We want to add a window cleaning robot to our home range next year. It's for people in flats who can't safely reach the outside of their glass. It has to climb upright panes, wet the glass itself, wipe it and stay up there. We'd sell about 50,000 a year under our own brand and have them made under contract.

It has to pass behind outside shutters, so no more than 110 mm off the glass, and within 330 x 165 mm for narrow panes. Keep it under 1.2 kg, easy to put on and take off with one hand. It must press itself to the glass with at least three times its weight, and if the mains fails it has to stay up for 20 minutes with that same margin. Our safety rope is a 4 to 5 mm cord, and a fall can put 300 N on it. Use our 24 V, 90 W adapter; its plug is 5.5 x 2.1 mm with an M8 x 0.75 screw collar. It should carry at least 20 ml of cleaning liquid. Whatever wipes the glass must come off by hand for washing. One button on the machine, plus our infrared remote, which has to work from either side of the pane. It should stop at a window frame and warn people when its hold weakens. Expect drips and damp air.

The contract maker builds small appliances. They have a tool room, plastics moulding, presses, die casting, CNC machining, a board line and assembly lines, and regular suppliers for extrusions, gears, turned and sintered parts, rubber, foam, textiles, motors and batteries.

## Design

**What the glass asks for**

I count 1.0 kg for the robot and 0.1 kg for liquid and hanging lead, so 10.8 N. Three times that is 32 N of suction, on mains or battery. The drives must also swing the body against gravity, and the rope's anchor must take 300 N.

**1. Two turning pads that both walk and wipe**

A tracked body with a cloth round it is the alternative. Two 25 mm tracks would take 50 mm of the 165 mm width, run over freshly wetted glass and only drag the cloth. With two round pads, one grips while the body swings about it and the other scrubs, so two motors do both the moving and the wiping.

The pads are 148 mm across on 148 mm centres, so they almost touch and the robot is 296 mm long. Pads of 165 mm would also fit, but friction torque grows with the cube of the diameter, here by 39 %, more than the drives below can give continuously.

**2. One fan in the middle, and a duct to both pads**

A fan over each disc would stand on its gearbox. The gearbox top is 50 mm off the glass, the fan with its motor takes 58 mm and the cap's wall 2 mm. That makes 110 mm before any clearance. One central fan sits lower: its motor's tags end at 89.5 mm, under a roof at 90.8 mm or higher, and the robot is 95 mm thick.

- Each disc is a leaking suction cup. Its foam lip runs from 52 to 65.5 mm radius. At 2,800 Pa the two cups press with 48 N, counted only to the lip's inner edge, or 61 N to its middle.
- The impeller is 70 mm across. At 21,700 rpm its blade tips run at 2,272 rad/s x 0.034 m = 77 m/s. The 2,800 Pa, at about 3.5 l/s, is an estimate to be tested.
- The duct is about 7 x 28 mm. Half the flow passes at 9 m/s, which costs some 50 Pa of velocity pressure.
- The impeller's neck runs in a labyrinth with 0.5 mm gaps, so that little air returns to the inlet.

**3. Damp air kept away from the drives**

Drive motors inside the suction chamber would sit in wet air. Instead a chamber cover closes the duct, and carries the drive motors and gearboxes on its dry side. The fan stands on it too, but its motor is in the damp exhaust. A 3 mm standpipe in each gearbox draws some clean air through the drive motor to cool it, and keeps the grease back.

**4. A worm drive that lies flat**

With a friction coefficient of 0.5, a scrubbing pad needs 0.5 x 30 N x 0.059 m = 0.9 N m. Swinging the body about one disc needs 10.8 N x 0.074 m = 0.8 N m against gravity.

Three spur stages could give the ratio, but the weight would turn them back when the motor stops. A single-start worm gives 54:1 in one step and lets the motor lie flat.

- Motor: 30 mN m at 3,800 rpm. The disc gets 0.030 x 54 x 0.57 = 0.92 N m at 70 rpm. The current limit allows 1.9 N m.
- Worm: brass, module 0.8, 7.2 mm pitch diameter. Its thrust is 0.92 / 0.0216 = 43 N, or 88 N at the limit. A 624 ball bearing takes it both ways, so the motor's bearings don't.
- Wheel: acetal, moulded on a stainless shaft that runs in two sintered bronze bushes.

**5. Pads that come off without tools**

The disc sits on a 6 mm square with an M3 screw. The pad's ring snaps over it on six beads with 45 degree ramps. Twelve vanes of the disc drop between 72 dogs of the ring and drive it. A faced foam ring, squeezed from 5 to 3.5 mm, seals the disc to the base.

**6. Power that never pauses**

- The fan takes 2.8 A x 14.4 V = 40 W, one drive motor 22 W, charging 8.4 W and the atomiser 1.5 W: 72 W of the adapter's 90 W.
- A 14.8 V, 1,000 mAh pack takes over through diodes. Holding at 2,000 Pa takes about 26 W; 12 Wh of usable charge lasts 27 minutes.
- A pressure sensor on a branch of the duct watches the hold. Motor current tells of a frame. A six-axis motion sensor on the main board measures the swing with its gyro and finds down with its accelerometer.

**7. Liquid at one end, rope at the other**

A felt wick feeds a 16 mm piezo mesh whichever way up the robot hangs. The spray is tilted 30 degrees to the glass and lands 43 mm ahead of the pad. The tank holds about 23 ml: roughly 940 mm² x 29 mm, less 3.4 ml for its sloping front and about 1 ml for felt and ribs.

The rope's loop goes round a bar of the shell, 11 mm high over a 7 mm gap. At 300 N the bending moment is 300 x 7 / 4 = 525 N mm. Flush with the shell's end the bar would be about 3 mm thick, with a section modulus of 16.5 mm³ and a stress of 32 MPa. ABS yields near 40 MPa, and a margin of 1.25 is too thin for a fall. So the bar stands out by up to about 2 mm and is 4.5 mm thick: 11 x 4.5² / 6 = 37 mm³ and 14 MPa.

**How the pieces are made at 50,000 a year**

- Base, shell, cap, chamber cover, gear lids, discs and tank parts: injection-moulded ABS, with walls near 2 mm and draft. The cap needs slides for its finger recesses.
- Fan mount and hood: moulded PC-ABS, since they surround a warm motor.
- Impeller and shroud: moulded PA6-GF30, welded together; the impeller is moulded on a turned brass hub.
- Pad rings: moulded PP, which springs off the core over its beads.
- Worms and shafts: turned. Wheels: moulded, then hobbed. Bushes: pressed and sintered.
- Gaskets, seals, liners, wick and label: die-cut. Tank plug: moulded silicone. Pads: microfibre, cut and sewn with an elastic hem. Button and lamp windows: moulded polycarbonate. Three circuit boards: FR4, soldered on the board line.
- Bought: motors, bearings, clips, battery, atomiser, sensor, switch, connectors, power socket and screws.

**Leads**

No wire crosses a turning joint. Leads that cross the body lie in two channels on the fan hood. The shell's two leads have loops of slack, so they can be plugged in before it closes.

**Assembly, from the base up**

1. Fit window and battery tape to the base, then the chamber cover with bushes and gasket.
2. Lay in the motors with worm, bearing and clip. Turn the wheels down into mesh, grease them and screw on the lids.
3. Fit the fan on its mount, then the hood.
4. Fit boards, tank and battery, and plug in all leads but the battery's and the shell's.
5. Build up the shell with cap, button, its board and the power socket. Plug in its leads, the battery's last, and close it with six screws.
6. Add seals, discs and pads.

For service the pads and then the discs come off first, as they cover four of the six shell screws.

**Check against the brief**

- Thickness 110 mm: met by the robot itself, 95 mm. The adapter's plug stands up from the socket's nut at 74 mm, so plug and lead have 36 mm; to be tested with your adapter, and if they need more, the socket must be laid on its side. Footprint 330 x 165 mm: met, 296 x 148 mm over the pile. Narrow upright panes: missed, as within 45 degrees of level the robot needs 148 + 148 x 0.71 = 253 mm of width. Before release the pads need a cloth that holds at 0.7 at rest where it scrubs at 0.5, so that this limit can go.
- Mass 1.2 kg: estimated 1.0 kg, to be weighed.
- Three times the weight: calculated 4.4 times on mains and 3.1 on battery, if the fan gives its pressure. To be tested. The 3.1 also needs a robot of no more than 1.05 kg: 48 N x 2,000 / 2,800 = 34 N, and a third of that carries 1.15 kg with liquid and lead. A heavier robot would need more pressure, and so a larger pack.
- 20 minutes without mains: estimated 27 with new cells and 22 at 80 % of their charge, to be tested with aged cells. Holding at 2,400 Pa would take 33 W and leave aged cells 17 minutes. The pack is seldom emptied, so the controller can't measure its ageing and holds at 2,000 Pa from the first day.
- Adapter: 72 W with one drive at full load. Both drives at full load while charging would ask for 94 W, and one alone at its current limit for 93 W, so the controller stops charging once the drives together take over 35 W. A drive at its 1.8 A limit takes up to 43 W; with the other at full load that makes 107 W, so the controller also slows the drives to keep the two within 45 W, or 87 W in all. The electronics can add 2 W, which leaves 1 W in hand, so the 45 W must come down if the adapter cuts out; to be tested. The plug fits.
- Rope: the 7 mm eye takes the cord. The bar is calculated at 14 MPa; a drop test must prove it and the shell's screws.
- Liquid 20 ml: met, about 23 ml.
- Pads off by hand: no tool needed, pull-off force to be tested. One-hand use: the finger recesses are 62 mm apart, but the button lies 68 mm beyond their ends, so putting on, and switching off while holding, are to be tested. The fan runs on for 5 seconds after the long press that stops it, so that the hand can get from button to grip.
- One button: met. Remote from either side: receivers face both ways, but a pad's edge covers about a third of the window toward the glass; range to be tested.
- Frame stop and weak-hold warning: current shunts, pressure sensor and buzzer are provided; the levels at which the controller acts are to be set and tested.
- Drips and damp: kerbs, drains and gaskets; to be tested. The boards still need a protective lacquer, and the fan motor a shaft and bearings that don't rust in the damp exhaust; neither is in the model yet.
- 50,000 a year: met, the shaped parts come from moulds, dies, bar lathes and hobbing.

Weak spots:

- While one pad scrubs, the other carries most of the weight, which is 0.36 of its 30 N. With the body level it also holds the 0.8 N m, which is 0.45 of 30 N x 0.059 m. Together that needs a friction coefficient of about 0.6 on wet glass, or 0.7 if the suction ends at the lip's inner edge; to be tested. At the 0.5 used above it slips, so the controller finds down with the accelerometer and spins the scrubbing pad the way that lifts the body. That leaves 0.9 - 0.8 = 0.1 N m to hold, and 0.5 is enough near level. Upright the weight has no moment, and the 0.9 N m is 0.51 of 30 N x 0.059 m; with the 0.36 that needs 0.62 and slips. So the controller also keeps the body within 45 degrees of level, where 0.9 - 0.6 = 0.3 N m is left and about 0.4 is enough. With 24 N a pad, as counted to the lip's inner edge, the 0.62 becomes 0.67 and the 0.4 becomes 0.46, close under 0.5; to be tested.
- Drive torque has little in hand over the weight alone; pad drag must come out of the short-term 1.9 N m. A pad dragged without turning would add 0.5 x 30 N x 0.148 m = 2.2 N m, so the controller keeps it spinning during a swing.
- The worm holds by itself only above a friction coefficient of about 0.105. Running grease gives 0.07, so holding relies on friction at rest and on the shorted motor. That needs a trial with the fan running; if the body creeps, the controller has to drive it back.
- The wheel's teeth see an estimated 52 MPa in a stall, so the controller ends it at once. Pad drag in a swing also takes them past the 24 MPa of full load, time after time; their fatigue life must be worked out before release.

Three changes are still open and hold up the release: the boards' lacquer, the fan motor's rustproof shaft and bearings, and the pads' cloth, for narrow upright panes. Trials on wet glass have to find a pile that holds at 0.7 at rest and scrubs at 0.5. The model below has none of the three yet.

design.py (build123d, millimetres) builds the pieces and their assembly, and ends with product, the parts list, where each made piece names the folder of its shop programs. Part 1 of 3:

FILE: design.py
"""Twin-disc window cleaning robot.

Sizes are given as the robot sits on the glass: x along the body, heights (Z_...) away from the pane.
ON_ITS_BACK lays it on its cap, pads up. The right drive turned by half a turn is the left one.
"""

import math
import random

from build123d import *


# ---------------------------------------------------------------- outside
THICKNESS = 95
DISC_X = 74
BODY_X, BODY_R = 73, 67
WALL = 2
DRAFT = 0.6
Z_FACE, Z_SEAM, Z_STEP = 22.5, 34, 43
Z_DECK = 70
Z_FLOOR, Z_CEILING = Z_FACE + WALL, Z_DECK - WALL
Z_LIP = Z_SEAM + 2
# Half sections as (radius from the line between the centres of the ends, height, corner radius).
BASE_SKIN = [(0, Z_FACE), (66.3, Z_FACE, 3), (BODY_R, Z_SEAM)]
BASE_INSIDE = [(65.6, Z_SEAM), (65.5, Z_LIP), (64.5, Z_LIP), (64.2, Z_FLOOR, 1.2), (0, Z_FLOOR)]
SHELL_SKIN = [(BODY_R, Z_SEAM), (66.5, 39, 12), (64.9, Z_STEP, 0.8), (63.4, Z_STEP + 0.5), (60.2, 52, 60), (53.6, 66, 3), (45, Z_DECK, 10), (0, Z_DECK)]
SHELL_INSIDE = [(0, Z_CEILING), (44.6, Z_CEILING, 8), (52.1, 64.5, 1.5), (58.3, 51.3, 58), (61.8, 42), (63.4, 41.1), (64.6, 38.6),
                (64.7, Z_LIP + 0.2), (65.7, Z_LIP + 0.2), (65.8, Z_SEAM)]
SHELL_MID_WALL = [(66.4, Z_SEAM), (66, 37), (64.2, 42), (62.6, 42.8), (59.2, 51.7), (52.7, 65.1), (44.8, Z_DECK - 1), (0, Z_DECK - 1)]
# The cap is a dome over half axes from a centre under the deck, cut flat at the crown
CAP_LENGTH, CAP_WIDTH, CAP_RISE, Z_CAP_CENTRE, CAP_SECTIONS = 90, 37.5, 30, 66, 9
PANEL_L, PANEL_W, PANEL_END_W, PANEL_H = 118, 28, 22, 2.2  # raised on the crown
GRIP_L, GRIP_Y, GRIP_LEDGE, GRIP_WALL, Z_GRIP = 60, 31, 2.4, 1.6, 78  # a recess for the fingers in each flank of the cap
LABEL_W, LABEL_L, LABEL_T = 28, 82, 0.2
WELL_D, WELL_Y = 7, 51
GATE_MARK, GATE_MARK_D, GATE_MARK_H = (-28, 47), 7, 0.3

# Pad: the cloth wraps round a bead, where its pile stands out in tufts; on the face the pile lies flat
PILE, CLOTH_T, LINER_T = 0.5, 0.5, 4
BEAD_X, BEAD_R, HEM_R, Z_HEM = 65.5, 5, 58.5, 14.5
Z_BEAD = PILE + CLOTH_T + BEAD_R
PAD_SECTORS, TUFTS_IN_ROW, TUFT_H, TUFT_LEAN, FACE_RINGS, RIM_STEP = 12, 8, 2.9, 0.8, 8, 18

# ---------------------------------------------------------------- screws and bosses
SCREW = dict(d=2.9, length=9.5, head_d=5.5, head_h=2.4, pilot=2.3, clear=3.2, boss=6.2)
SMALL_SCREW = dict(d=2.2, length=6.5, head_d=4.2, head_h=1.8, pilot=1.75, clear=2.4, boss=4.8)
RIB = 1.2
SHELL_SCREWS = [(0, WELL_Y), (0, -WELL_Y), (106, 38), (106, -38), (-106, 38), (-106, -38)]
Z_TOWER, TOWER_D = 52, 10.6
CAP_SCREWS = [(72, 18), (72, -18), (-72, 18), (-72, -18)]
COVER_SCREWS = [(99.5, 13), (99.5, -13), (27, 34), (13.5, -41.5)]
FAN_SCREW_R, FAN_SCREW_ANGLES = 44, (68, 128, 248, 308)
EAR_D, HOOD_EAR_T, COVER_PAD_T = 7.4, 1.5, 1.2
COVER_PIN, COVER_PIN_D = (5, 42.5), 3

# ---------------------------------------------------------------- disc drive
MODULE, TEETH, PRESSURE_ANGLE, BACKLASH = 0.8, 54, 20, 0.12  # the module is the hob's, square to the teeth
WORM_PITCH_D, WORM_L = 7.2, 14
LEAD_ANGLE = math.degrees(math.asin(MODULE / WORM_PITCH_D))
LEAD = math.pi * MODULE / math.cos(math.radians(LEAD_ANGLE))
WORM_D, WORM_ROOT_D, WORM_GROOVE_TIP = WORM_PITCH_D + 2 * MODULE, WORM_PITCH_D - 2.5 * MODULE, 0.53
BEARING = dict(bore=4, d=13, width=5, inner_ring=6.9, outer_ring=7.4)  # 624
CLIP = dict(groove=3.2, d=7, t=0.6, slot=0.65)  # DIN 6799 3.2
WORM_NECK_D, WORM_SHOULDER_D, WORM_JOURNAL_D, WORM_BORE_L = 5, 6, BEARING["bore"] + 0.005, 11  # the journal is k5
# Along the worm, from the middle of its thread toward the motor.
WORM_NOSE, WORM_SHOULDER, BEARING_FRONT = 11.5, -13, -16.2
BEARING_BACK = BEARING_FRONT - BEARING["width"]
WORM_TAIL = BEARING_BACK - 2
WHEEL_R, WHEEL_FACE, WHEEL_RIM_R, WHEEL_WEB, WHEEL_HUB_D = MODULE * TEETH / 2, 8, 18.3, 2.2, 15
WHEEL_PITCH_R = TEETH * LEAD / (2 * math.pi)
WHEEL_SHIFT = (WHEEL_R - WHEEL_PITCH_R) / MODULE  # sinks the teeth to WHEEL_R, where the worm's pitch line runs
WORM_X, Z_AXIS = DISC_X - WHEEL_R - WORM_PITCH_D / 2, 40
BUSH = dict(bore=8, d=11, flange=14, length=4.5)
BUSH_FLANGE_T, PRESS, END_PLAY = 1.5, 0.1, 0.4
Z_LOW_BUSH, WASHER_T = 28.5, 1
Z_SHAFT_END, Z_COLLAR, Z_COLLAR_TOP, Z_SHAFT_TOP = 10.5, Z_LOW_BUSH + BUSH_FLANGE_T + WASHER_T, 42, 48
Z_HIGH_BUSH = Z_COLLAR_TOP + END_PLAY + BUSH_FLANGE_T
Z_HUB = (34, Z_COLLAR_TOP - 0.4)
SHAFT_D, COLLAR_D, SHAFT_FLATS, FLATS_L, SHAFT_TAP_L, SHAFT_DRILL_L = 7.95, 10, 6, 10.5, 8, 10.5
MOTOR_D, MOTOR_L, MOTOR_Y, MOTOR_SHAFT_D, MOTOR_SHAFT_L = 27.7, 37.8, 19.3, 2.3, 18  # RS-385 can
MOTOR_BOSS_D, MOTOR_BOSS_H, MOTOR_TAG_X, MOTOR_KEY, MOTOR_HOLE_PITCH = 10, 2.5, 10, (22, 25.4), 16
MOTOR_VENT_R, MOTOR_VENT_W, MOTOR_VENT_L = 9.7, 2.6, 6.6
ARMATURE = 0.62  # of a can's diameter

# ---------------------------------------------------------------- gearbox
# It parts at the worm's axis: the lower half is moulded on the chamber cover, the upper half is the gear lid.
GEARBOX_R, GEARBOX_WALL, Z_HOUSING = 23.2, 1.7, 45.5
TUNNEL_W = 11.2
TUNNEL_Y = (BEARING_FRONT + 1.9, MOTOR_Y - 1.9)
CHEEK_D, HOUSING_END = 10, WORM_TAIL - 0.8
CRADLE_R, CRADLE_Y, CRADLE_T, CRADLE_SPAN = MOTOR_D / 2 + 0.2, 42.5, 3, 38.4
CRADLE_SCREWS = [(WORM_X - CRADLE_SPAN / 2, CRADLE_Y), (WORM_X + CRADLE_SPAN / 2, CRADLE_Y)]
WHEEL_SCREWS, BEARING_SCREW = [(91, 24), (91, -24)], (37.5, -22.5)
LID_SCREWS = [*WHEEL_SCREWS, BEARING_SCREW, *CRADLE_SCREWS]
DOWEL_R, DOWEL_ANGLES, DOWEL_D = 26.5, (240, 90), 2.5
BLEED, BLEED_D, Z_BLEED = (88, 0), 3, 37.5

# ---------------------------------------------------------------- disc and pad ring
DISC_R, Z_SHOULDER, Z_ROOF, VANES, HUB_D = 55, 14, 19, 12, 13
Z_DISC_HUB = Z_SHAFT_END + FLATS_L - 0.3
Z_RING = PILE + CLOTH_T + LINER_T
Z_LEDGE = Z_RING + WALL
RING_LEDGE_R, RING_FLANGE_R, RING_WALL, Z_RING_TOP = 49, 67.6, 1.5, 17
BEADS, BEAD_W, BARB, SNAP_WALL = 6, 10, 0.5, 1.2
DOGS, DOG_R, DOG_ROOT_W, DOG_TIP_W, DOG_H = 72, (50, 51.6), 3.4, 0.7, 4.5
STUDS, STUD_R, STUD_H, LINER_R = 24, 60, 1, 52
RING_GATE, RING_GATE_D = (50.5, 0), 2.4
PORT_R, INTAKE_D = (11, 20), 38
SEAL_R, SEAL_T = (24, 29), 5

# ---------------------------------------------------------------- suction chamber and fan
# The chamber is a flat duct under the gearboxes. Its wall stands on a line round the two intakes, the fan's inlet and the branch to the sensor.
CHAMBER_R, DUCT_W, BRANCH_W = 21, 30, 8
CHAMBER_WALL, GASKET_W, GASKET_T, GASKET_GAP, FLANGE_W = 1.8, 3.2, 1.5, 1, 2.5
Z_COVER = 31.5
Z_PLATE = Z_COVER + WALL
FAN_WELL_R, INLET_D, MAZE_GAP = 37.4, 25, 0.5
Z_MOUNT = 49
Z_FAN_MOTOR, Z_MOUNT_PAN = 47.5, 44.8
FAN_MOTOR_D, FAN_MOTOR_L, FAN_SHAFT_D, FAN_SHAFT_L = 35.8, 38, 3.17, 12  # 500-size can
FAN_BOSS_D, FAN_BOSS_H, FAN_SCREW_PITCH, FAN_TAG = 13, 3.5, 25, (7, 12)
IMPELLER_D, IMPELLER_EYE_D, BLADES, BLADE_T, IMPELLER_T, NECK_T = 70, 29.6, 9, 1.1, 1.3, 1.3
BLADE = [(16.6, 0), (25, 32), (34, 54)]  # radius and angle
FAN_HUB_D, FAN_HUB_L, FAN_HUB_PRESS, FAN_NOSE = 6, 8.1, 0.03, 2
Z_FAN_HUB = Z_FAN_MOTOR - FAN_SHAFT_L
Z_NECK, Z_SHROUD, Z_BACK_PLATE, BLADE_GROOVE = Z_PLATE + 0.8, 38, 42.3, 0.4
MOUNT_PLATE_R, MOUNT_VANES, RETURN_VANE = 31, 8, [(36.2, 0), (30, -21), (23.5, -30)]  # radius and angle
CHIMNEY_R, Z_HOOD_ROOF, Z_CHIMNEY = 22.5, 57, Z_DECK + 2
FAN_LEAD_ANGLE, FAN_LEAD_NOTCH = 35, 6
GUIDE_R, GUIDE_SPAN, Z_GUIDE = 35, 28, Z_CEILING - 0.5
VENTS, FIRST_VENT, VENT_PITCH, VENT_W, VENT_H = 4, 38.5, 9, 7, 5
DRAINS, FIRST_DRAIN, DRAIN_PITCH, DRAIN_W, DRAIN_Y = 3, 78, 5, 2, (-45, -35)
NIPPLE, NIPPLE_D, Z_NIPPLE = (104, 0), 3.1, 39

# ---------------------------------------------------------------- spray
TANK_BACK, TANK_FRONT, TANK_W, TANK_NOSE_W, TANK_CORNER_X = -103.5, -126.5, 59, 26, -117
TANK_WALL, Z_TANK_RIM = 1.6, 55.2
Z_TANK_LID = Z_TANK_RIM + 1.8
FILLER, FILLER_D, FILLER_BORE, BREATHER_D = (-113, 0), 11, 8, 0.5
DISH_W, Z_DISH, FILLER_GASKET_D, FILLER_GASKET_T = 16, 67, 17, 3
Z_FILLER_COLLAR = Z_TANK_LID + 2
NOZZLE_SEAT, SPRAY_TILT, SEAT_H = (-124.3, 0, 38.5), 30, 0.6  # tilted, so that the jet meets the glass 43 mm ahead of the pad
PORT_D, NOZZLE_D, SPOUT_D, SPOUT_L = 11.1, 20, 14.4, 13.5
ATOMISER_D, ATOMISER_T, O_RING_CORD, O_RING_GAP = 16, 0.6, 1.5, 1.2
WICK_T, WICK_W, WICK_L, WICK_RIB_Y = 6, 7, 20, 19
WICK_HEEL, WICK_END_GAP = 1.2, 0.4

# ---------------------------------------------------------------- electrics and fittings
BOARD_T = 1.6
Z_MAIN_BOARD = 50.5
MAIN_BOARD = [(42, -45, 2), (95, -45, 2), (100, -30, 2), (119, -24, 2), (119, 24, 2), (100, 30, 2), (95, 45, 2), (69, 45, 2), (69, 13, 2), (42, 13, 2)]
MAIN_BOARD_SCREWS = [(57.5, -30), (84, -29.5), (109, -10.5), (92, 32.5)]
SIDE_BOARD, Z_SIDE_BOARD, SIDE_BOARD_SCREWS = (9, 61, -61, -49), 30.5, [(37, -55), (57, -55)]
BUTTON, BUTTON_D, BUTTON_PLAY, SWITCH_TRAVEL = (-98, 18), 12, 0.4, 0.3
BUTTON_BOARD, Z_BUTTON_BOARD, BUTTON_BOARD_SCREWS = (-103, -80, 3, 33), 59.5, [(BUTTON[0], 7), (BUTTON[0], 29)]
BUTTON_PADS = (-83, 25)
FLANGE_T, BUTTON_FLANGE, WINDOW_FLANGE = 1.2, 1.4, 2
SWITCH_W, SWITCH_BODY_H, SWITCH_H = 6, 3.4, 4.3
JACK, JACK_W, JACK_L, JACK_BUSH_L, JACK_PITCH = (-98, -18), 10.6, 10, 11, 0.75  # takes a 5.5 x 2.1 barrel plug with an M8 x 0.75 screw collar
KERB_T, BUTTON_KERB_H, CHIMNEY_KERB_H = 1.4, 1.2, 3
WINDOW_L, WINDOW_W, TOP_WINDOW, BASE_WINDOW = 22, 8, (106, 0), (20, -55)
SOUND_HOLES, SOUND_HOLE_D = (106, 20), 1.5
BATTERY, BATTERY_L, BATTERY_W, TAPE_T = (-60, 42.3), 54, 29, 1
ROPE_X, ROPE_D, ROPE_CHAMFER, ROPE_WALL, SCOOP_W, Z_SCOOP, Z_SILL = 130, 7, 0.8, 1.6, 13, 45, 26.5
ROPE_BAR_X = 136.8
# JST plug families: pitch, width over the outer pins, depth, socket height, mated height.
XH, PH = (2.5, 4.9, 5.8, 7, 9.8), (2, 3.9, 4.5, 6, 8)
# The main board's upright sockets: reference, family, poles, place, turn.
SOCKETS = {
    "supply": ("J1", XH, 4, (47, -28.5), 90),
    "battery": ("J2", XH, 5, (74, 35.5), 90),
    "right motor": ("J3", XH, 2, (84.5, 37.5), 0),
    "left motor": ("J4", XH, 2, (47, -39.5), 90),
    "atomiser": ("J6", PH, 2, (47, -18), 90),
    "button": ("J7", PH, 4, (74, 21.5), 90),
    "side board": ("J8", PH, 4, (62, -40.5), 0),
}
# The fan's socket is a side-entry JST VH; its lengths count from the row of pins.
FAN_SOCKET, VH = (62, 3), dict(pitch=3.96, width=7.9, height=8.5, pin=1.14, hole=1.7, axis=4.4, wall=(4, 7.2), pins_end=14.9, plug_end=20.5)
SIDE_SOCKET = (47, -55)
# The XGZP6897D hangs under the board, its low-pressure port over the cover's nipple.
SENSOR_PORTS, SENSOR_BODY, SENSOR_PORT_L = [(-3.1, -0.9), (3.1, 0.7)], (11, 7, 4.5), 6
SENSOR = (NIPPLE[0] - SENSOR_PORTS[0][0], NIPPLE[1] - SENSOR_PORTS[0][1])
TUBE_BORE, TUBE_D, TUBE_L = 2.5, 4.5, 11.5
FAN_WIRE, POWER_WIRE, SIGNAL_WIRE = 1.8, 1.4, 1
HIGH_LANE, LOW_LANE, ROOF_LANE, LANE_Y = 66.4, 63.7, 61.3, 29.3

ON_ITS_BACK = Pos(0, 0, THICKNESS) * Rot(180, 0, 0)
SIDES = [Rot(0, 0, 180), Rot(0, 0, 0)]  # left, right
ALONG_WORM = Pos(WORM_X, 0, Z_AXIS) * Rot(-90, 0, 0)
ALONG_SPRAY = Pos(NOZZLE_SEAT) * Rot(0, -90 - SPRAY_TILT, 0)
ALONG_WICK = Pos(NOZZLE_SEAT) * Rot(0, -SPRAY_TILT, 0)


# ---------------------------------------------------------------- drawing aids
def outline(points):
    """A closed outline through (x, y) corners; a third number rounds that corner."""
    with BuildSketch() as sketch:
        with BuildLine():
            Polyline(*[p[:2] for p in points], close=True)
        make_face()
        for x, y, radius in (p for p in points if len(p) == 3):
            fillet(sketch.vertices().sort_by_distance((x, y, 0))[0], radius)
    face = sketch.face()
    return face if face.normal_at().Z > 0 else -face


def rectangle(x0, x1, y0, y1, radius=0):
    return outline([(x, y, radius) if radius else (x, y) for x, y in ((x0, y0), (x1, y0), (x1, y1), (x0, y1))])


def slot(start, end, width):
    run = Vector(*end) - Vector(*start)
    with BuildSketch() as sketch:
        with Locations(Vector(*start) + run / 2):
            SlotCenterToCenter(run.length, width, rotation=math.degrees(math.atan2(run.Y, run.X)))
    return sketch.face()


def turned(points):
    """The solid that a section of (radius, height) corners sweeps about Z."""
    return Solid.revolve(Plane.XZ * outline(points), 360, Axis.Z)


def oval(points):
    """The solid that a half section sweeps along the body and round both its ends."""
    section = Plane.YZ.offset(-BODY_X) * outline(points)
    half = Solid.extrude(section, (2 * BODY_X, 0, 0)).fuse(Solid.revolve(section, 180, Axis((-BODY_X, 0, 0), (0, 0, 1))))
    return half.fuse(half.rotate(Axis.Z, 180)).clean()


def drafted(face, root, tip, draft=DRAFT):
    """A wall, rib or pocket with that outline at the height root, which narrows toward tip."""
    way = (0, 0, abs(tip - root))
    solid = Solid.extrude_taper(face, way, draft) if draft else Solid.extrude(face, way)
    return Pos(0, 0, root) * (solid if tip > root else solid.mirror(Plane.XY))


def pin(d, root, tip, at=(0, 0), draft=DRAFT):
    """A boss or hole of diameter d at the height root, which narrows toward tip."""
    plane = Plane((*at, root), x_dir=(1, 0, 0), z_dir=(0, 0, 1 if tip > root else -1))
    high = abs(tip - root)
    return Solid.make_cone(d / 2, d / 2 - high * math.tan(math.radians(draft)), high, plane) if draft else Solid.make_cylinder(d / 2, high, plane)


def boss(screw, root, tip, at):
    """A screw boss that has its nominal diameter at the tip."""
    return pin(screw["boss"] + 2 * abs(tip - root) * math.tan(math.radians(DRAFT)), root, tip, at)


def pilot(screw, mouth, floor, at):
    """The cored hole of a thread-forming screw, with its lead-in."""
    r, way = screw["pilot"] / 2 + 0.04, math.copysign(0.4, floor - mouth)
    taper = abs(floor - mouth) * math.tan(math.radians(DRAFT))
    return Pos(*at) * turned([(0, mouth), (r + 0.4, mouth), (r, mouth + way), (r - taper, floor), (0, floor)])


def along_worm(d, y0, y1):
    return ALONG_WORM * pin(d, y0, y1, draft=0)


def polar(radius, angle):
    return radius * math.cos(math.radians(angle)), radius * math.sin(math.radians(angle))


def both_sides(places):
    return [(-x, -y) for x, y in places] + list(places)


def each_side(*solids):
    return [side * solid for side in SIDES for solid in solids]


def round_about(count, solid, start=0):
    return [Rot(0, 0, start + k * 360 / count) * solid for k in range(count)]


def arc_plan(points, width):
    """A blade, vane or rib through three points of radius and angle."""
    with BuildSketch() as plan:
        with BuildLine():
            path = ThreePointArc(*[polar(*point) for point in points])
        SlotArc(path, width)
    return plan.face()


def dowel(d, root, shoulder, at):
    """A locating pin of diameter d at the shoulder, which stands through the next piece and ends in a lead-in."""
    r, tip = d / 2, shoulder + WALL + 1.5
    foot = r + (shoulder - root) * math.tan(math.radians(DRAFT))
    return Pos(*at) * turned([(0, root), (foot, root), (r - 0.03, tip - 1), (r - 0.6, tip), (0, tip)])


def dowel_holes(d, near, far, low):
    """A hole and a slot, which takes up the two mouldings' difference in length."""
    give = (Vector(*far) - Vector(*near)).normalized() * 0.25
    return [pin(d, low, low + WALL, near, 0), drafted(slot(Vector(*far) - give, Vector(*far) + give, d), low, low + WALL, 0)]


FAN_SCREWS = [polar(FAN_SCREW_R, angle) for angle in FAN_SCREW_ANGLES]
DOWELS = [(DISC_X + x, y) for x, y in (polar(DOWEL_R, angle) for angle in DOWEL_ANGLES)]


def chamber_plan(grow):
    """The line of the suction chamber's wall, moved outward by grow."""
    with BuildSketch() as plan:
        Rectangle(2 * DISC_X, DUCT_W + 2 * grow)
        with Locations((-DISC_X, 0), (0, 0), (DISC_X, 0)):
            Circle(CHAMBER_R + grow)
        add(slot((DISC_X, 0), NIPPLE, BRANCH_W + 2 * grow))
    return plan.face()


def chamber_block(grow, root, tip):
    """That plan as a solid with draft."""
    duct = drafted(rectangle(-DISC_X, DISC_X, -DUCT_W / 2 - grow, DUCT_W / 2 + grow), root, tip)
    branch = drafted(slot((DISC_X, 0), NIPPLE, BRANCH_W + 2 * grow), root, tip)
    return duct.fuse(branch, *[pin(2 * (CHAMBER_R + grow), root, tip, (x, 0)) for x in (-DISC_X, 0, DISC_X)]).clean()


def air_ports(count, web, low, high):
    """Sector-shaped openings round a disc's hub."""
    with BuildSketch() as ports:
        Circle(PORT_R[1])
        Circle(PORT_R[0], mode=Mode.SUBTRACT)
        with PolarLocations(PORT_R[1], count):
            Rectangle(2 * PORT_R[1], web, mode=Mode.SUBTRACT)
        fillet(ports.vertices(), 1)
    return [drafted(face, low, high, 0) for face in ports.faces()]


def window_plan(grow):
    reach = (WINDOW_L - WINDOW_W) / 2
    return slot((-reach, 0), (reach, 0), WINDOW_W + 2 * grow)


def tank_plan(grow):
    """The tank's outline at its rim, moved outward by grow."""
    corners = [(TANK_BACK, TANK_W / 2, 3), (TANK_CORNER_X, TANK_W / 2, 4), (TANK_FRONT, TANK_NOSE_W / 2, 4)]
    plan = outline(corners + [(x, -y, r) for x, y, r in corners[::-1]])
    face = Face(plan.outer_wire().offset_2d(grow)) if grow else plan
    return face if face.normal_at().Z > 0 else -face


def tank_lean(grow):
    """All that lies in front of the tank's leaning wall, when this is moved outward by grow."""
    return ALONG_SPRAY * drafted(rectangle(-40, 40, -40, 40), grow - SEAT_H, 40, 0)


def spout_notch(way):
    """The notch for the spray's spout: way 1 is the base's, open toward the glass, and -1 the shell's."""
    r, end = SPOUT_D / 2 + 0.3, BODY_X + BODY_R + 2
    if way == 1:
        return drafted(rectangle(-end, 10.5 - end, -r - 0.3, r + 0.3), Z_LIP + 1, Z_FACE - 1, 1)
    arch = outline([(-r - 0.3, Z_SEAM - 1), (r + 0.3, Z_SEAM - 1), (r, Z_SEAM + 6.5, 6), (-r, Z_SEAM + 6.5, 6)])
    return Solid.extrude(Plane.YZ.offset(-end) * arch, (8, 0, 0))


def rope_channel(grow, root, tip):
    """The rope's way down from the eye and out at the body's end, or with grow the wall round it."""
    return drafted(slot((ROPE_X, 0), (ROPE_X + 20, 0), ROPE_D + 2 * grow), root, tip)


# ---------------------------------------------------------------- housing
def make_base():
    top = Z_COVER - GASKET_GAP
    with BuildPart() as base:
        add(oval(BASE_SKIN + BASE_INSIDE))
        add(pin(GATE_MARK_D, Z_FACE, Z_FACE - GATE_MARK_H, GATE_MARK, 30))

        # Screw wells, each with a seat for its boss of the shell.
        add([pin(TOWER_D, Z_FLOOR, Z_TOWER + 1.5, at) for at in SHELL_SCREWS])
        add([pin(WELL_D, Z_FACE, Z_TOWER - WALL, at) for at in SHELL_SCREWS], mode=Mode.SUBTRACT)
        add([pin(SCREW["boss"] + 0.7, Z_TOWER + 1.5, Z_TOWER, at, 8) for at in SHELL_SCREWS], mode=Mode.SUBTRACT)
        add([pin(SCREW["clear"], Z_TOWER - WALL, Z_TOWER, at, 0) for at in SHELL_SCREWS], mode=Mode.SUBTRACT)

        # Chamber wall, and the cover's bosses and pins
        add(chamber_block(CHAMBER_WALL / 2, Z_FLOOR, top).cut(chamber_block(-CHAMBER_WALL / 2, top, Z_FLOOR)))
        add([boss(SCREW, Z_FLOOR, Z_COVER, at) for at in both_sides(COVER_SCREWS)])
        add([pilot(SCREW, Z_COVER, Z_FLOOR, at) for at in both_sides(COVER_SCREWS)], mode=Mode.SUBTRACT)
        add(each_side(dowel(COVER_PIN_D, Z_FLOOR, Z_COVER, COVER_PIN)))

        # Over each disc: the air intake and the seal's spigot
        with Locations(*both_sides([(DISC_X, 0)])):
            add(turned([(SEAL_R[0] - 1.3, Z_FACE), (SEAL_R[0] - 1.2, Z_FACE - 1.5), (SEAL_R[0] - 0.2, Z_FACE - 1.5), (SEAL_R[0], Z_FACE)]))
            add(pin(INTAKE_D, Z_FACE, Z_FLOOR, draft=0), mode=Mode.SUBTRACT)

        # Slots behind the pads, which let the drive motors' cooling air in and any water out
        drains = [way * (FIRST_DRAIN + k * DRAIN_PITCH) for way in (-1, 1) for k in range(DRAINS)]
        add([drafted(slot((x, DRAIN_Y[0]), (x, DRAIN_Y[1]), DRAIN_W), Z_FACE, Z_FLOOR, 0) for x in drains], mode=Mode.SUBTRACT)

        # Pocket under the rope's eye: its floor keeps the rope off the pad, and its ramp turns the rope's end outward
        add(rope_channel(ROPE_WALL, Z_FLOOR, Z_SEAM - 0.1) & oval([(0, Z_FLOOR), (BODY_R - 2, Z_FLOOR), (BODY_R - 1, Z_SEAM), (0, Z_SEAM)]))
        add(rope_channel(0, Z_SEAM, Z_FLOOR) & oval([(0, Z_FLOOR), (BODY_R - 2.8, Z_FLOOR), (BODY_R - 2.6, Z_SEAM), (0, Z_SEAM)]), mode=Mode.SUBTRACT)
        add([rope_channel(0, Z_SEAM, Z_SILL), rope_channel(ROPE_WALL + 0.5, Z_LIP + 1, Z_SEAM)], mode=Mode.SUBTRACT)
        back, sill = ROPE_X - ROPE_D / 2 - 0.5, BODY_X + BODY_R - 2
        ramp = outline([(back, Z_FLOOR), (sill, Z_FLOOR), (sill, Z_SILL), (ROPE_X + 1.5, Z_SILL, 3), (back, Z_SILL + 5)])
        add(Solid.extrude(Plane.XZ.offset(-1) * ramp, (0, -2, 0)) & drafted(rectangle(back, sill, -0.7, 0.7), Z_FLOOR, Z_SEAM))

        # Fences and stops for tank and battery, the side board's bosses and its window
        sides = [rectangle(TANK_BACK - 0.1, TANK_BACK + 1.1, -8, 8)]
        sides += [rectangle(TANK_BACK - 10, TANK_BACK - 4, y, y + RIB) for y in (TANK_W / 2 - 0.1, 0.1 - TANK_W / 2 - RIB)]
        add([drafted(side, Z_FLOOR, Z_FLOOR + 3, 0) for side in sides])
        add([drafted(rectangle(TANK_FRONT + 3, TANK_BACK, y - 0.7, y + 0.7), Z_FLOOR, Z_FLOOR + 6) & tank_lean(0.2) for y in (-16, 16)])
        with Locations(BATTERY):
            end, side = BATTERY_L / 2 + 0.3, BATTERY_W / 2 + 0.3
            add([drafted(rectangle(x, x + RIB, 0, 9), Z_FLOOR, Z_FLOOR + 6) for x in (end, -end - RIB)])
            add([drafted(rectangle(x - RIB / 2, x + RIB / 2, side, side + 4), Z_FLOOR, Z_SEAM) for x in (-12, 12)])
        add([boss(SMALL_SCREW, Z_FLOOR, Z_SIDE_BOARD, at) for at in SIDE_BOARD_SCREWS])
        add([pilot(SMALL_SCREW, Z_SIDE_BOARD, Z_FLOOR, at) for at in SIDE_BOARD_SCREWS], mode=Mode.SUBTRACT)
        add(Pos(*BASE_WINDOW) * drafted(window_plan(0.1), Z_FACE, Z_FLOOR, 0), mode=Mode.SUBTRACT)
        add(spout_notch(1), mode=Mode.SUBTRACT)
    return base.part


def rope_scoop(grow, floor):
    """The hollow at the shell's end from which the rope goes down through its eye."""
    rise = Z_DECK - floor
    return drafted(slot((ROPE_X, 0), (ROPE_X + 20, 0), SCOOP_W + 2 * grow + 2 * rise * math.tan(math.radians(2))), Z_DECK, floor, 2)


def rope_eye():
    """The eye widens toward the seam, and both its mouths are chamfered. The rope's loop goes round the bar between it and the shell's end."""
    wide, narrow, flare = ROPE_BAR_X - ROPE_D / 2, ROPE_X + 0.2, 2 * ROPE_CHAMFER
    stations = ((Z_SEAM, wide, flare), (Z_SEAM + ROPE_CHAMFER, wide, 0.3), (Z_SCOOP - ROPE_CHAMFER, narrow, 0), (Z_SCOOP, narrow, flare))
    return Solid.make_loft([Pos(0, 0, z) * slot((ROPE_X, 0), (x, 0), ROPE_D + grow).outer_wire() for z, x, grow in stations], ruled=True)


def filler_dish(grow, floor):
    """The hollow round the filler, from which spilt water runs off over the shell's end."""
    return drafted(slot(FILLER, (FILLER[0] - 20, FILLER[1]), DISH_W + 2 * grow), Z_DECK, floor, 3)


def kerb(at, r, high):
    """A rim round an opening of the deck, which keeps water out of it."""
    return Pos(*at) * turned([(r, Z_DECK), (r + KERB_T, Z_DECK), (r + KERB_T - 0.1, Z_DECK + high), (r + 0.1, Z_DECK + high)])


def make_shell():
    within = oval([(0, Z_SEAM), *SHELL_MID_WALL])
    board_top, flue_r, button_r = Z_BUTTON_BOARD + BOARD_T, CHIMNEY_R + WALL + 0.2, BUTTON_D / 2 + 0.25
    with BuildPart() as shell:
        add(oval(SHELL_SKIN + SHELL_INSIDE))

        # Bosses tied to the wall, the ribs that hold battery and tank down, and two that keep the power socket from turning
        for x, y in SHELL_SCREWS:
            out = Vector(x - max(-BODY_X, min(BODY_X, x)), y).normalized()
            tie = Pos(x, y) * Rot(0, 0, math.degrees(math.atan2(out.Y, out.X))) * drafted(rectangle(0, 12, -0.7, 0.7), Z_DECK, Z_TOWER + 2.5)
            add(boss(SCREW, Z_DECK, Z_TOWER, (x, y)).fuse(tie) & within)
        add([pilot(SCREW, Z_TOWER, Z_TOWER + 13, at) for at in SHELL_SCREWS], mode=Mode.SUBTRACT)
        for x in (BATTERY[0] - 14, BATTERY[0], BATTERY[0] + 14):
            add(drafted(rectangle(x - 0.7, x + 0.7, BATTERY[1] + 2, BODY_R), Z_DECK, Z_FLOOR + TAPE_T + BATTERY_W + 0.1) & within)
        add([drafted(rectangle(FILLER[0] - 1, FILLER[0] + 5, y - 0.7, y + 0.7), Z_CEILING + 0.5, Z_TANK_LID + 0.05) for y in (-16, 16)])
        with Locations(JACK):
            add([drafted(rectangle(-3.5, 3.5, y, y + RIB), Z_CEILING, Z_CEILING - 3) for y in (JACK_W / 2 + 0.1, -JACK_W / 2 - 0.1 - RIB)])
        add([boss(SMALL_SCREW, Z_CEILING, board_top, at) for at in BUTTON_BOARD_SCREWS])
        add([pilot(SMALL_SCREW, board_top, Z_CEILING, at) for at in BUTTON_BOARD_SCREWS], mode=Mode.SUBTRACT)

        # Rope eye, and its bar, which stands out from the shell's end to be 4.5 mm thick
        add(rope_channel(ROPE_WALL, Z_SEAM, Z_SCOOP + 2) & oval([(0, Z_SEAM), (BODY_R + 1.8, Z_SEAM), (BODY_R - 2.4, Z_SCOOP + 1), (0, Z_SCOOP + 1)]))
        add(rope_scoop(WALL, Z_SCOOP - WALL) & within)
        add(rope_channel(ROPE_WALL + 0.3, Z_SCOOP - WALL, Z_SEAM) & within)
        add([rope_scoop(0, Z_SCOOP), rope_eye()], mode=Mode.SUBTRACT)

        # The filler's dish, and its collar, which presses a gasket on the tank's lid
        add([filler_dish(WALL, Z_DISH - WALL) & within, pin(FILLER_GASKET_D - 1.4, Z_DISH - WALL, Z_FILLER_COLLAR, FILLER)])
        add([filler_dish(0, Z_DISH), pin(FILLER_D + 0.8, Z_FILLER_COLLAR, Z_DISH, FILLER)], mode=Mode.SUBTRACT)

        # Seats for the cap's bosses, and the deck's openings
        add([pin(SCREW["boss"] + 3, Z_DECK, Z_DECK + 1.5, at) for at in CAP_SCREWS])
        add([pin(SCREW["boss"] + 0.7, Z_DECK + 1.5, Z_DECK, at, 8) for at in CAP_SCREWS], mode=Mode.SUBTRACT)
        add([kerb((0, 0), flue_r, CHIMNEY_KERB_H), kerb(BUTTON, button_r, BUTTON_KERB_H)])
        with BuildSketch(Plane.XY.offset(Z_CEILING)):
            Circle(flue_r)
            for at, d in [(BUTTON, 2 * button_r), (JACK, 8.2), *[(at, SCREW["clear"]) for at in CAP_SCREWS]]:
                with Locations(at):
                    Circle(d / 2)
            with Locations(SOUND_HOLES):
                Circle(SOUND_HOLE_D / 2)
                with PolarLocations(3.5, 6):
                    Circle(SOUND_HOLE_D / 2)
            add(Pos(*TOP_WINDOW) * Rot(0, 0, 90) * window_plan(0.1))
        extrude(amount=WALL, mode=Mode.SUBTRACT)
        add(spout_notch(-1), mode=Mode.SUBTRACT)
    return shell.part


def crown_panel(inset):
    end, side, corner = PANEL_L / 2 - inset, PANEL_W / 2 - inset, PANEL_END_W / 2 - inset
    with BuildPart() as panel:
        with BuildSketch(Plane.XY.offset(THICKNESS - PANEL_H - inset)) as plan:
            with BuildLine():
                for way in (-1, 1):
                    ThreePointArc((-end, way * corner), (0, way * side), (end, way * corner))
                    Line((way * end, -corner), (way * end, corner))
            make_face()
            fillet(plan.vertices(), 3.5 - inset)
        extrude(amount=PANEL_H, taper=3)
        fillet(panel.edges().group_by(Axis.Z)[-1], 0.6)
    return panel.solid()


def cap_body(inset, foot):
    """The dome from the height foot, lofted through level sections between an ellipse and a rectangle."""
    rise = CAP_RISE - inset
    first, last = (math.asin((z - Z_CAP_CENTRE) / rise) for z in (foot, THICKNESS - PANEL_H - inset))
    sections = []
    for k in range(CAP_SECTIONS):
        climb = first + (last - first) * k / (CAP_SECTIONS - 1)
        size, z = math.cos(climb), Z_CAP_CENTRE + rise * math.sin(climb)
        a, b, full = (CAP_LENGTH - inset) * size**0.3, (CAP_WIDTH - inset) * size, 2.2 + 1.2 * size**4
        bulge = lambda v: math.copysign(abs(v) ** (2 / full), v)
        points = [(a * bulge(x), b * bulge(y), z) for x, y in (polar(1, 7.5 + 15 * n) for n in range(24))]
        sections.append(Wire([Edge.make_spline(points, periodic=True, parameters=list(range(25)))]))
    return Solid.make_loft(sections).fuse(crown_panel(inset))


def cap_vents():
    """Exhaust slots along the foot of both flanks, clear of the fingers."""
    section = outline([(-VENT_W / 2, Z_DECK - 1), (VENT_W / 2, Z_DECK - 1), (VENT_W / 2 - 0.4, Z_DECK + VENT_H, 1), (-VENT_W / 2 + 0.4, Z_DECK + VENT_H, 1)])
    vent = Solid.extrude(Plane.XZ.offset(26) * section, (0, -19, 0))
    return each_side(*[Pos(way * (FIRST_VENT + k * VENT_PITCH), 0) * vent for way in (-1, 1) for k in range(VENTS)])


def cap_grip():
    """The recess in one flank, under whose ledge the fingertips hook; the ledge's edge is broken."""
    sections = []
    for deep, rise in ((0, 0), (GRIP_LEDGE, 0.1), (GRIP_LEDGE + 0.5, 0.7), (CAP_WIDTH, 2)):
        half, top = GRIP_L / 2 + deep * math.tan(math.radians(2)), Z_GRIP + rise
        sections.append(Plane.XZ.offset(-GRIP_Y - deep) * outline([(-half, Z_DECK), (half, Z_DECK), (half, top, 2), (-half, top, 2)]).outer_wire())
    return Solid.make_loft(sections, ruled=True)


def cap_room():
    """The cap's hollow, round its four bosses and the walls behind its recesses."""
    bosses = [boss(SCREW, Z_DECK + 17, Z_DECK, at).cut(pilot(SCREW, Z_DECK, Z_DECK + 17, at)) for at in CAP_SCREWS]
    backing = drafted(rectangle(-GRIP_L / 2 - GRIP_WALL, GRIP_L / 2 + GRIP_WALL, GRIP_Y - GRIP_WALL, 2 * CAP_WIDTH), Z_GRIP + 8, Z_DECK)
    return cap_body(WALL, Z_DECK - 1).cut(*bosses, *each_side(backing))


def make_cap():
    """The dark grip that covers the fan motor and lets its air out."""
    with BuildPart() as cap:
        add(cap_body(0, Z_DECK))
        add(cap_room(), mode=Mode.SUBTRACT)
        add(cap_vents() + each_side(cap_grip()), mode=Mode.SUBTRACT)
    return cap.part


def make_label():
    with BuildPart() as label:
        with BuildSketch():
            RectangleRounded(LABEL_W, LABEL_L, 0.8)
        extrude(amount=LABEL_T)
    return label.part


def make_window():
    """Lets the lamps out and the remote control's light in"""
    with BuildPart() as window:
        add(drafted(window_plan(WINDOW_FLANGE), 0, -FLANGE_T))
        add(drafted(window_plan(0), 0, WALL))
        add(drafted(window_plan(-1.4), -FLANGE_T, WALL - 1.4, 2), mode=Mode.SUBTRACT)
    return window.part


def make_button():
    """Its flange lies under the deck at z = 0, and its stem ends a little over the switch"""
    r, stem, top = BUTTON_D / 2, Z_BUTTON_BOARD + BOARD_T + SWITCH_H + BUTTON_PLAY - Z_CEILING, WALL + BUTTON_KERB_H + 1.2
    with BuildPart() as button:
        add(turned([(0, stem), (1.2, stem), (1.3, top - 1.6), (r - 1.5, top - 1.6), (r - 1.4, -FLANGE_T), (r + BUTTON_FLANGE, -FLANGE_T),
                    (r + BUTTON_FLANGE, 0), (r, 0), (r - 0.1, top, 0.8), (0, top)]))
    return button.part


# ---------------------------------------------------------------- suction chamber and gearboxes
def gearbox(grow, root, tip):
    """The room round a worm and its wheel, or with grow the wall round it."""
    tunnel = rectangle(WORM_X - TUNNEL_W / 2 - grow, WORM_X + TUNNEL_W, TUNNEL_Y[0] - grow, TUNNEL_Y[1] + grow)
    return pin(2 * (GEARBOX_R + grow), root, tip, (DISC_X, 0)).fuse(drafted(tunnel, root, tip))


def bearing_housing(tip):
    """The blocks round the ball bearing and round the clip behind it, from the gearbox's joint to the height tip."""
    sizes = ((BEARING["d"], BEARING_BACK - GEARBOX_WALL), (CHEEK_D, HOUSING_END - GEARBOX_WALL))
    blocks = []
    for d, end in sizes:
        r = d / 2 + GEARBOX_WALL
        plan = rectangle(WORM_X - r - 0.1, WORM_X + r + 0.1, end, TUNNEL_Y[0] - 0.7)
        blocks.append(drafted(plan, Z_AXIS, tip) & along_worm(2 * r, end - 1, 0) if tip > Z_AXIS else drafted(plan, tip, Z_AXIS))
    return blocks


def bulkhead(root, tip):
    """The wall before the motor's face, which shuts the face's outer vent."""
    return drafted(rectangle(WORM_X - MOTOR_VENT_R - 2.6, WORM_X, TUNNEL_Y[1], MOTOR_Y - 0.1), root, tip)


def worm_seats():
    """The rooms along a worm's axis, for the bearing between its cheeks, the motor's nose and its can."""
    cheek, seat = CHEEK_D / 2, BEARING["d"] / 2
    front, back = BEARING_FRONT + 0.03, BEARING_BACK - 0.03
    housing = turned([(0, HOUSING_END - 0.1), (cheek, HOUSING_END), (cheek, back), (seat, back), (seat, front), (cheek, front),
                      (cheek, WORM_SHOULDER), (0, WORM_SHOULDER)])
    can = turned([(0, MOTOR_Y - 0.2), (CRADLE_R, MOTOR_Y - 0.05), (CRADLE_R, MOTOR_Y + MOTOR_L), (0, MOTOR_Y + MOTOR_L)])
    return [ALONG_WORM * housing, along_worm(MOTOR_BOSS_D + 0.1, TUNNEL_Y[1] - 1, MOTOR_Y), ALONG_WORM * can]


def cooling_window(tip):
    """Joins the inner vent of the motor's face to the gearbox."""
    return drafted(rectangle(WORM_X + MOTOR_VENT_R - 2.5, WORM_X + MOTOR_VENT_R + 2.5, TUNNEL_Y[1] - 2, MOTOR_Y + 1), Z_AXIS, tip)


def bush_cup():
    """The cup that hangs through the duct and carries an output shaft's lower bush, and the room in it."""
    bore, room, end = BUSH["d"] / 2, BUSH["flange"] / 2 + 1.1, Z_LOW_BUSH - BUSH["length"] - 0.3
    outside = turned([(0, Z_COVER), (room + WALL, Z_COVER), (room + WALL - 0.1, Z_LOW_BUSH - WALL, 1), (bore + WALL + 0.1, Z_LOW_BUSH - WALL),
                      (bore + WALL, end), (0, end)])
    inside = turned([(0, Z_PLATE), (room + 0.1, Z_PLATE), (room, Z_LOW_BUSH), (bore + 0.45, Z_LOW_BUSH), (bore + 0.05, Z_LOW_BUSH - 0.4),
                     (bore, end + 3.2), (bore, end + 0.3), (bore - 0.3, end), (0, end)])
    return Pos(DISC_X, 0) * outside, Pos(DISC_X, 0) * inside


def toward(at, goal, width):
    """A rib's plan from one place toward another."""
    run = Vector(*goal) - Vector(*at)
    return Pos(*at) * Rot(0, 0, math.degrees(math.atan2(run.Y, run.X))) * rectangle(0, run.length, -width / 2, width / 2)


def cover_plan():
    """The cover's plate: over the duct, under fan and gearboxes, beside the motors, and an ear for each screw, pin and post."""
    can = MOTOR_D / 2 - 1
    with BuildSketch() as plan:
        add(chamber_plan(FLANGE_W))
        Circle(FAN_WELL_R + WALL + 0.5)
        for side in SIDES:
            with Locations(side * Pos(DISC_X, 0)):
                Circle(GEARBOX_R + GEARBOX_WALL + 0.8)
            add(side * rectangle(CRADLE_SCREWS[0][0] - EAR_D / 2, CRADLE_SCREWS[1][0] + EAR_D / 2, HOUSING_END - 2.5, CRADLE_Y))
            add(side * slot(*CRADLE_SCREWS, EAR_D))
        for x, y in both_sides([*COVER_SCREWS, *WHEEL_SCREWS, *DOWELS, COVER_PIN]) + FAN_SCREWS:
            add(slot((x, y), (math.copysign(DISC_X, x) if abs(x) > WORM_X else 0, 0), EAR_D - 0.2))
        add(Face(outline([*MAIN_BOARD_SCREWS, (DISC_X, DUCT_W / 2), (WORM_X, -DUCT_W / 2)]).outer_wire().offset_2d(EAR_D / 2)))
        for side in SIDES:
            add(side * rectangle(WORM_X - can, WORM_X + can, MOTOR_Y, CRADLE_Y - CRADLE_T / 2), mode=Mode.SUBTRACT)
            add(side * rectangle(WORM_X - can, WORM_X + can, CRADLE_Y + CRADLE_T / 2, CRADLE_Y + EAR_D), mode=Mode.SUBTRACT)
    return plan.face()

def make_chamber_cover():
    """Shuts the duct. It carries fan, motors and the gearboxes' lower halves on its clean side."""
    rim, hub = Z_MOUNT - GASKET_GAP, (DISC_X, 0)
    cup, cup_room = bush_cup()
    cradle = rectangle(CRADLE_SCREWS[0][0], CRADLE_SCREWS[1][0], CRADLE_Y - CRADLE_T / 2, CRADLE_Y + CRADLE_T / 2)
    with BuildPart() as cover:
        add(drafted(cover_plan(), Z_COVER, Z_PLATE, 1))

        # Gearbox walls, with the lid's bosses and dowels, and the ribs that tie bosses and posts to them.
        ties = [drafted(toward(at, goal, 1.6), Z_PLATE, Z_AXIS) for at, goal in ((WHEEL_SCREWS[0], hub), (WHEEL_SCREWS[1], hub))]
        ties.append(drafted(toward(BEARING_SCREW, (WORM_X, BEARING_FRONT), 3), Z_PLATE, Z_AXIS))
        add([drafted(toward(at, hub, RIB + 0.2), Z_PLATE, Z_AXIS - 0.5) for at in MAIN_BOARD_SCREWS])
        add(each_side(gearbox(GEARBOX_WALL, Z_PLATE, Z_AXIS), *bearing_housing(Z_PLATE), bulkhead(Z_PLATE, Z_AXIS), *ties))
        add([boss(SCREW, Z_PLATE, Z_AXIS, at) for at in both_sides(LID_SCREWS)])
        add([pin(DOWEL_D + 1.8, Z_PLATE, Z_AXIS, at) for at in both_sides(DOWELS)])
        add([dowel(DOWEL_D, Z_AXIS, Z_AXIS, at) for at in both_sides(DOWELS)])

        # The motors' cradles, the bush cups and the seats.
        belly = drafted(cradle, Z_COVER, Z_FLOOR + 0.3) & along_worm(2 * (CRADLE_R + WALL), MOTOR_Y, MOTOR_Y + MOTOR_L)
        add(each_side(drafted(cradle, Z_PLATE, Z_AXIS), belly, cup))
        clip_room = drafted(rectangle(WORM_X - CHEEK_D / 2 - 0.1, WORM_X + CHEEK_D / 2 + 0.1, HOUSING_END - 0.2, BEARING_BACK - 1.4), Z_AXIS, Z_PLATE)
        add(each_side(gearbox(0, Z_AXIS, Z_PLATE), cooling_window(Z_PLATE + 0.5), cup_room, clip_room, *worm_seats()), mode=Mode.SUBTRACT)
        key = rectangle(WORM_X - 1, WORM_X + 1, MOTOR_Y + MOTOR_KEY[0] + 0.2, CRADLE_Y + CRADLE_T / 2 - 0.2)  # stops the can turning
        add(each_side(drafted(key, Z_AXIS - CRADLE_R - 0.3, Z_AXIS - MOTOR_D / 2 + 1.2)))

        # A standpipe in each gearbox meters the motor's cooling air into the duct, and keeps the grease back.
        add(each_side(pin(BLEED_D + 2.6, Z_PLATE, Z_BLEED, BLEED)))
        add(each_side(pin(BLEED_D + 0.1, Z_BLEED, Z_COVER, BLEED)), mode=Mode.SUBTRACT)

        # Fan well. The impeller's neck runs between the inlet's collar and a second ring.
        r, eye, neck = FAN_WELL_R, INLET_D / 2, IMPELLER_EYE_D / 2
        collar, ring = neck - MAZE_GAP, neck + NECK_T + MAZE_GAP
        add(turned([(r - 0.2, Z_PLATE), (r + WALL, Z_PLATE), (r + 1.8, rim), (r, rim)]))
        add(turned([(0, Z_PLATE), (collar + 0.05, Z_PLATE), (collar, Z_SHROUD - 1.2), (0, Z_SHROUD - 1.2)]))
        add(turned([(ring, Z_PLATE), (ring + 1.2, Z_PLATE), (ring + 1.15, Z_SHROUD - 2.2), (ring + 0.05, Z_SHROUD - 2.2)]))
        add(turned([(0, Z_COVER), (eye + 1.3, Z_COVER), (eye + 0.1, Z_COVER + 1.2), (eye, Z_SHROUD), (0, Z_SHROUD)]), mode=Mode.SUBTRACT)

        # Posts for fan and main board, screw holes, the pressure sensor's nipple.
        add([drafted(toward(at, polar(r + 1, angle), RIB + 0.2), Z_PLATE, rim - 2) for at, angle in zip(FAN_SCREWS, FAN_SCREW_ANGLES)])
        for places, tip in ((FAN_SCREWS, Z_MOUNT), (MAIN_BOARD_SCREWS, Z_MAIN_BOARD)):
            add([boss(SCREW, Z_PLATE, tip, at) for at in places])
            add([pilot(SCREW, tip, Z_PLATE, at) for at in places], mode=Mode.SUBTRACT)
        add([pilot(SCREW, Z_AXIS, Z_COVER, at) for at in both_sides(LID_SCREWS)], mode=Mode.SUBTRACT)
        add([pin(SCREW["boss"], Z_PLATE, Z_PLATE + COVER_PAD_T, at) for at in both_sides(COVER_SCREWS)])
        add([pin(SCREW["clear"] + 0.1, Z_PLATE + COVER_PAD_T, Z_COVER, at) for at in both_sides(COVER_SCREWS)], mode=Mode.SUBTRACT)
        add(dowel_holes(COVER_PIN_D + 0.2, *both_sides([COVER_PIN]), Z_COVER), mode=Mode.SUBTRACT)
        tip = NIPPLE_D / 2
        add(Pos(*NIPPLE) * turned([(0, Z_PLATE), (tip + 0.05, Z_PLATE), (tip, Z_NIPPLE - 0.8), (tip - 0.4, Z_NIPPLE), (0, Z_NIPPLE)]))
        add(pin(1.3, Z_NIPPLE, Z_COVER, NIPPLE), mode=Mode.SUBTRACT)
    return cover.part


def make_gear_lid():
    """Shuts a greased gearbox, carries the upper bush, and holds the ball bearing and the motor down in their seats."""
    roof, top, hub = Z_HOUSING + CHAMBER_WALL, Z_AXIS + WALL, (DISC_X, 0)
    bore, floor = BUSH["d"] / 2, Z_HIGH_BUSH + BUSH["length"] + 0.3
    arm = CRADLE_SCREWS[1]
    with BuildPart() as lid:
        # Ears, and the arm that leads to the arch over the can.
        with BuildSketch(Plane.XY.offset(Z_AXIS)):
            for at, goal in [*[(at, hub) for at in WHEEL_SCREWS], (BEARING_SCREW, (WORM_X, BEARING_FRONT)), (arm, (arm[0], 0)), CRADLE_SCREWS]:
                add(slot(at, goal, EAR_D))
            for at in DOWELS:
                add(slot(at, hub, DOWEL_D + 3.2))
        extrude(amount=WALL)
        arch = rectangle(CRADLE_SCREWS[0][0], arm[0], CRADLE_Y - CRADLE_T / 2 - 0.5, CRADLE_Y + CRADLE_T / 2 + 0.5)
        add(drafted(arch, Z_AXIS, Z_AXIS + MOTOR_D) & along_worm(2 * (CRADLE_R + CHAMBER_WALL), MOTOR_Y, MOTOR_Y + MOTOR_L))

        # The bell with its ribs, the bush's socket and the seats.
        add([gearbox(GEARBOX_WALL, Z_AXIS, roof), *bearing_housing(Z_AXIS + BEARING["d"]), bulkhead(Z_AXIS, Z_HOUSING)])
        add([gearbox(0, Z_AXIS, Z_HOUSING), cooling_window(Z_HOUSING - 0.5), *worm_seats()], mode=Mode.SUBTRACT)
        with Locations(hub):
            add([drafted(rectangle(*corners), roof, roof + 0.8, 0) for a in (-12, 12)
                for corners in ((-19, 19, a - 0.6, a + 0.6), (a - 0.6, a + 0.6, -19, 19))])
            add([pin(BUSH["d"] + 4, roof, floor + 1.4), pin(BUSH["d"] + 4, Z_HOUSING, Z_HIGH_BUSH)])
            add(turned([(0, Z_HIGH_BUSH), (bore + 0.45, Z_HIGH_BUSH), (bore + 0.05, Z_HIGH_BUSH + 0.4), (bore, floor - 3.2),
                        (bore, floor - 0.3), (bore - 0.3, floor), (0, floor)]), mode=Mode.SUBTRACT)
        add([pin(SCREW["clear"], Z_AXIS, top, at, 0) for at in LID_SCREWS], mode=Mode.SUBTRACT)
        add(dowel_holes(DOWEL_D + 0.08, *DOWELS, Z_AXIS), mode=Mode.SUBTRACT)
    return lid.part


def make_chamber_gasket():
    with BuildPart() as gasket:
        with BuildSketch():
            add(chamber_plan(GASKET_W / 2))
            add(chamber_plan(-GASKET_W / 2), mode=Mode.SUBTRACT)
        extrude(amount=GASKET_T)
    return gasket.part


def flat_ring(inner_d, outer_d, thickness):
    with BuildPart() as ring:
        with BuildSketch():
            Circle(outer_d / 2)
            Circle(inner_d / 2, mode=Mode.SUBTRACT)
        extrude(amount=thickness)
    return ring.part


def make_fan_gasket():
    return flat_ring(2 * FAN_WELL_R - 0.2, 2 * (FAN_WELL_R + GASKET_W - 0.2), GASKET_T)


def make_filler_gasket():
    return flat_ring(FILLER_D + 0.2, FILLER_GASKET_D, FILLER_GASKET_T)


def make_disc_seal():
    """Closed-cell foam, squeezed by 30 %; the PTFE film on which the disc slides is drawn as one with it"""
    return flat_ring(2 * SEAL_R[0], 2 * SEAL_R[1], SEAL_T)


# ---------------------------------------------------------------- disc drive
def make_bush():
    """The flange lies under z = 0."""
    bore, r, flange, length = BUSH["bore"] / 2, (BUSH["d"] + PRESS) / 2, BUSH["flange"] / 2, BUSH["length"]
    with BuildPart() as bush:
        add(turned([(bore + 0.35, -BUSH_FLANGE_T), (flange, -BUSH_FLANGE_T), (flange, 0), (r, 0), (r, length - 0.3), (r - 0.3, length), (bore, length),
                    (bore, 0.2 - BUSH_FLANGE_T), (bore + 0.15, 0.2 - BUSH_FLANGE_T)]))
    return bush.part


def make_bearing_inner():
    return flat_ring(BEARING["bore"], BEARING["inner_ring"], BEARING["width"])


def make_bearing_outer():
    with BuildPart() as ring:
        add(flat_ring(BEARING["outer_ring"], BEARING["d"], BEARING["width"]))
        chamfer(ring.edges().filter_by(GeomType.CIRCLE).group_by(SortBy.RADIUS)[-1], 0.3)
    return ring.part


def make_clip():
    with BuildPart() as clip:
        add(flat_ring(CLIP["groove"], CLIP["d"], CLIP["t"]))
        add(drafted(rectangle(0, CLIP["d"], -0.42 * CLIP["groove"], 0.42 * CLIP["groove"]), 0, CLIP["t"], 0), mode=Mode.SUBTRACT)
    return clip.part


def make_thrust_washer():
    return flat_ring(8, 14, WASHER_T)  # DIN 988 8 x 14 x 1


def make_output_shaft():
    """The disc's end, with its square and its M3 thread, is at z = 0."""
    r, collar = SHAFT_D / 2, COLLAR_D / 2
    low, high, length = (z - Z_SHAFT_END for z in (Z_COLLAR, Z_COLLAR_TOP, Z_SHAFT_TOP))
    with BuildPart() as shaft:
        add(turned([(0, 0), (r - 0.4, 0), (r, 0.4), (r, low), (collar, low), (collar, high), (r, high), (r, length - 0.4), (r - 0.4, length), (0, length)]))
        with PolarLocations(SHAFT_FLATS / 2 + 1, 4):
            Box(2, SHAFT_D, 2 * FLATS_L, mode=Mode.SUBTRACT)
        add(turned([(0, 0), (1.5, 0), (1.5, SHAFT_TAP_L), (1.25, SHAFT_TAP_L), (1.25, SHAFT_DRILL_L), (0, SHAFT_DRILL_L + 0.75)]), mode=Mode.SUBTRACT)
    return shaft.part


def wheel_blank():
    """The wheel as moulded, with the worm's plane at z = 0."""
    tip, hub, face, web = WHEEL_R + MODULE, WHEEL_HUB_D / 2, WHEEL_FACE / 2, WHEEL_WEB / 2
    low, high = (z - Z_AXIS for z in Z_HUB)
    return turned([(COLLAR_D / 2, low), (hub - 0.1, low), (hub, -web, 0.8), (WHEEL_RIM_R, -web, 0.8),
                   (WHEEL_RIM_R + 0.1, -face), (tip, -face), (tip + 0.05, 0), (tip, face),
                   (WHEEL_RIM_R + 0.1, face), (WHEEL_RIM_R, web, 0.8), (hub, web, 0.4), (hub - 0.1, high), (COLLAR_D / 2, high)])


def wheel_teeth():
    """The involute outline, with a tooth on +x."""
    flank = math.atan(math.tan(math.radians(PRESSURE_ANGLE)) / math.cos(math.radians(LEAD_ANGLE)))
    base, thick = WHEEL_PITCH_R * math.cos(flank), LEAD / 2 + 2 * WHEEL_SHIFT * MODULE * math.tan(flank) - BACKLASH
    involute = lambda r: math.tan(math.acos(base / r)) - math.acos(base / r)
    half = lambda r: math.degrees(thick / (2 * WHEEL_PITCH_R) + involute(WHEEL_PITCH_R) - involute(r))
    radii, step = (WHEEL_R - 1.25 * MODULE, WHEEL_R, WHEEL_R + MODULE), 360 / TEETH
    rise, fall = ([polar(r, way * half(r)) for r in radii] for way in (-1, 1))
    tooth = [Edge.make_three_point_arc(*rise), Edge.make_line(rise[-1], fall[-1]), Edge.make_three_point_arc(*fall[::-1]),
             Edge.make_line(fall[0], polar(radii[0], step - half(radii[0])))]
    return Wire([edge.rotate(Axis.Z, k * step) for k in range(TEETH) for edge in tooth])
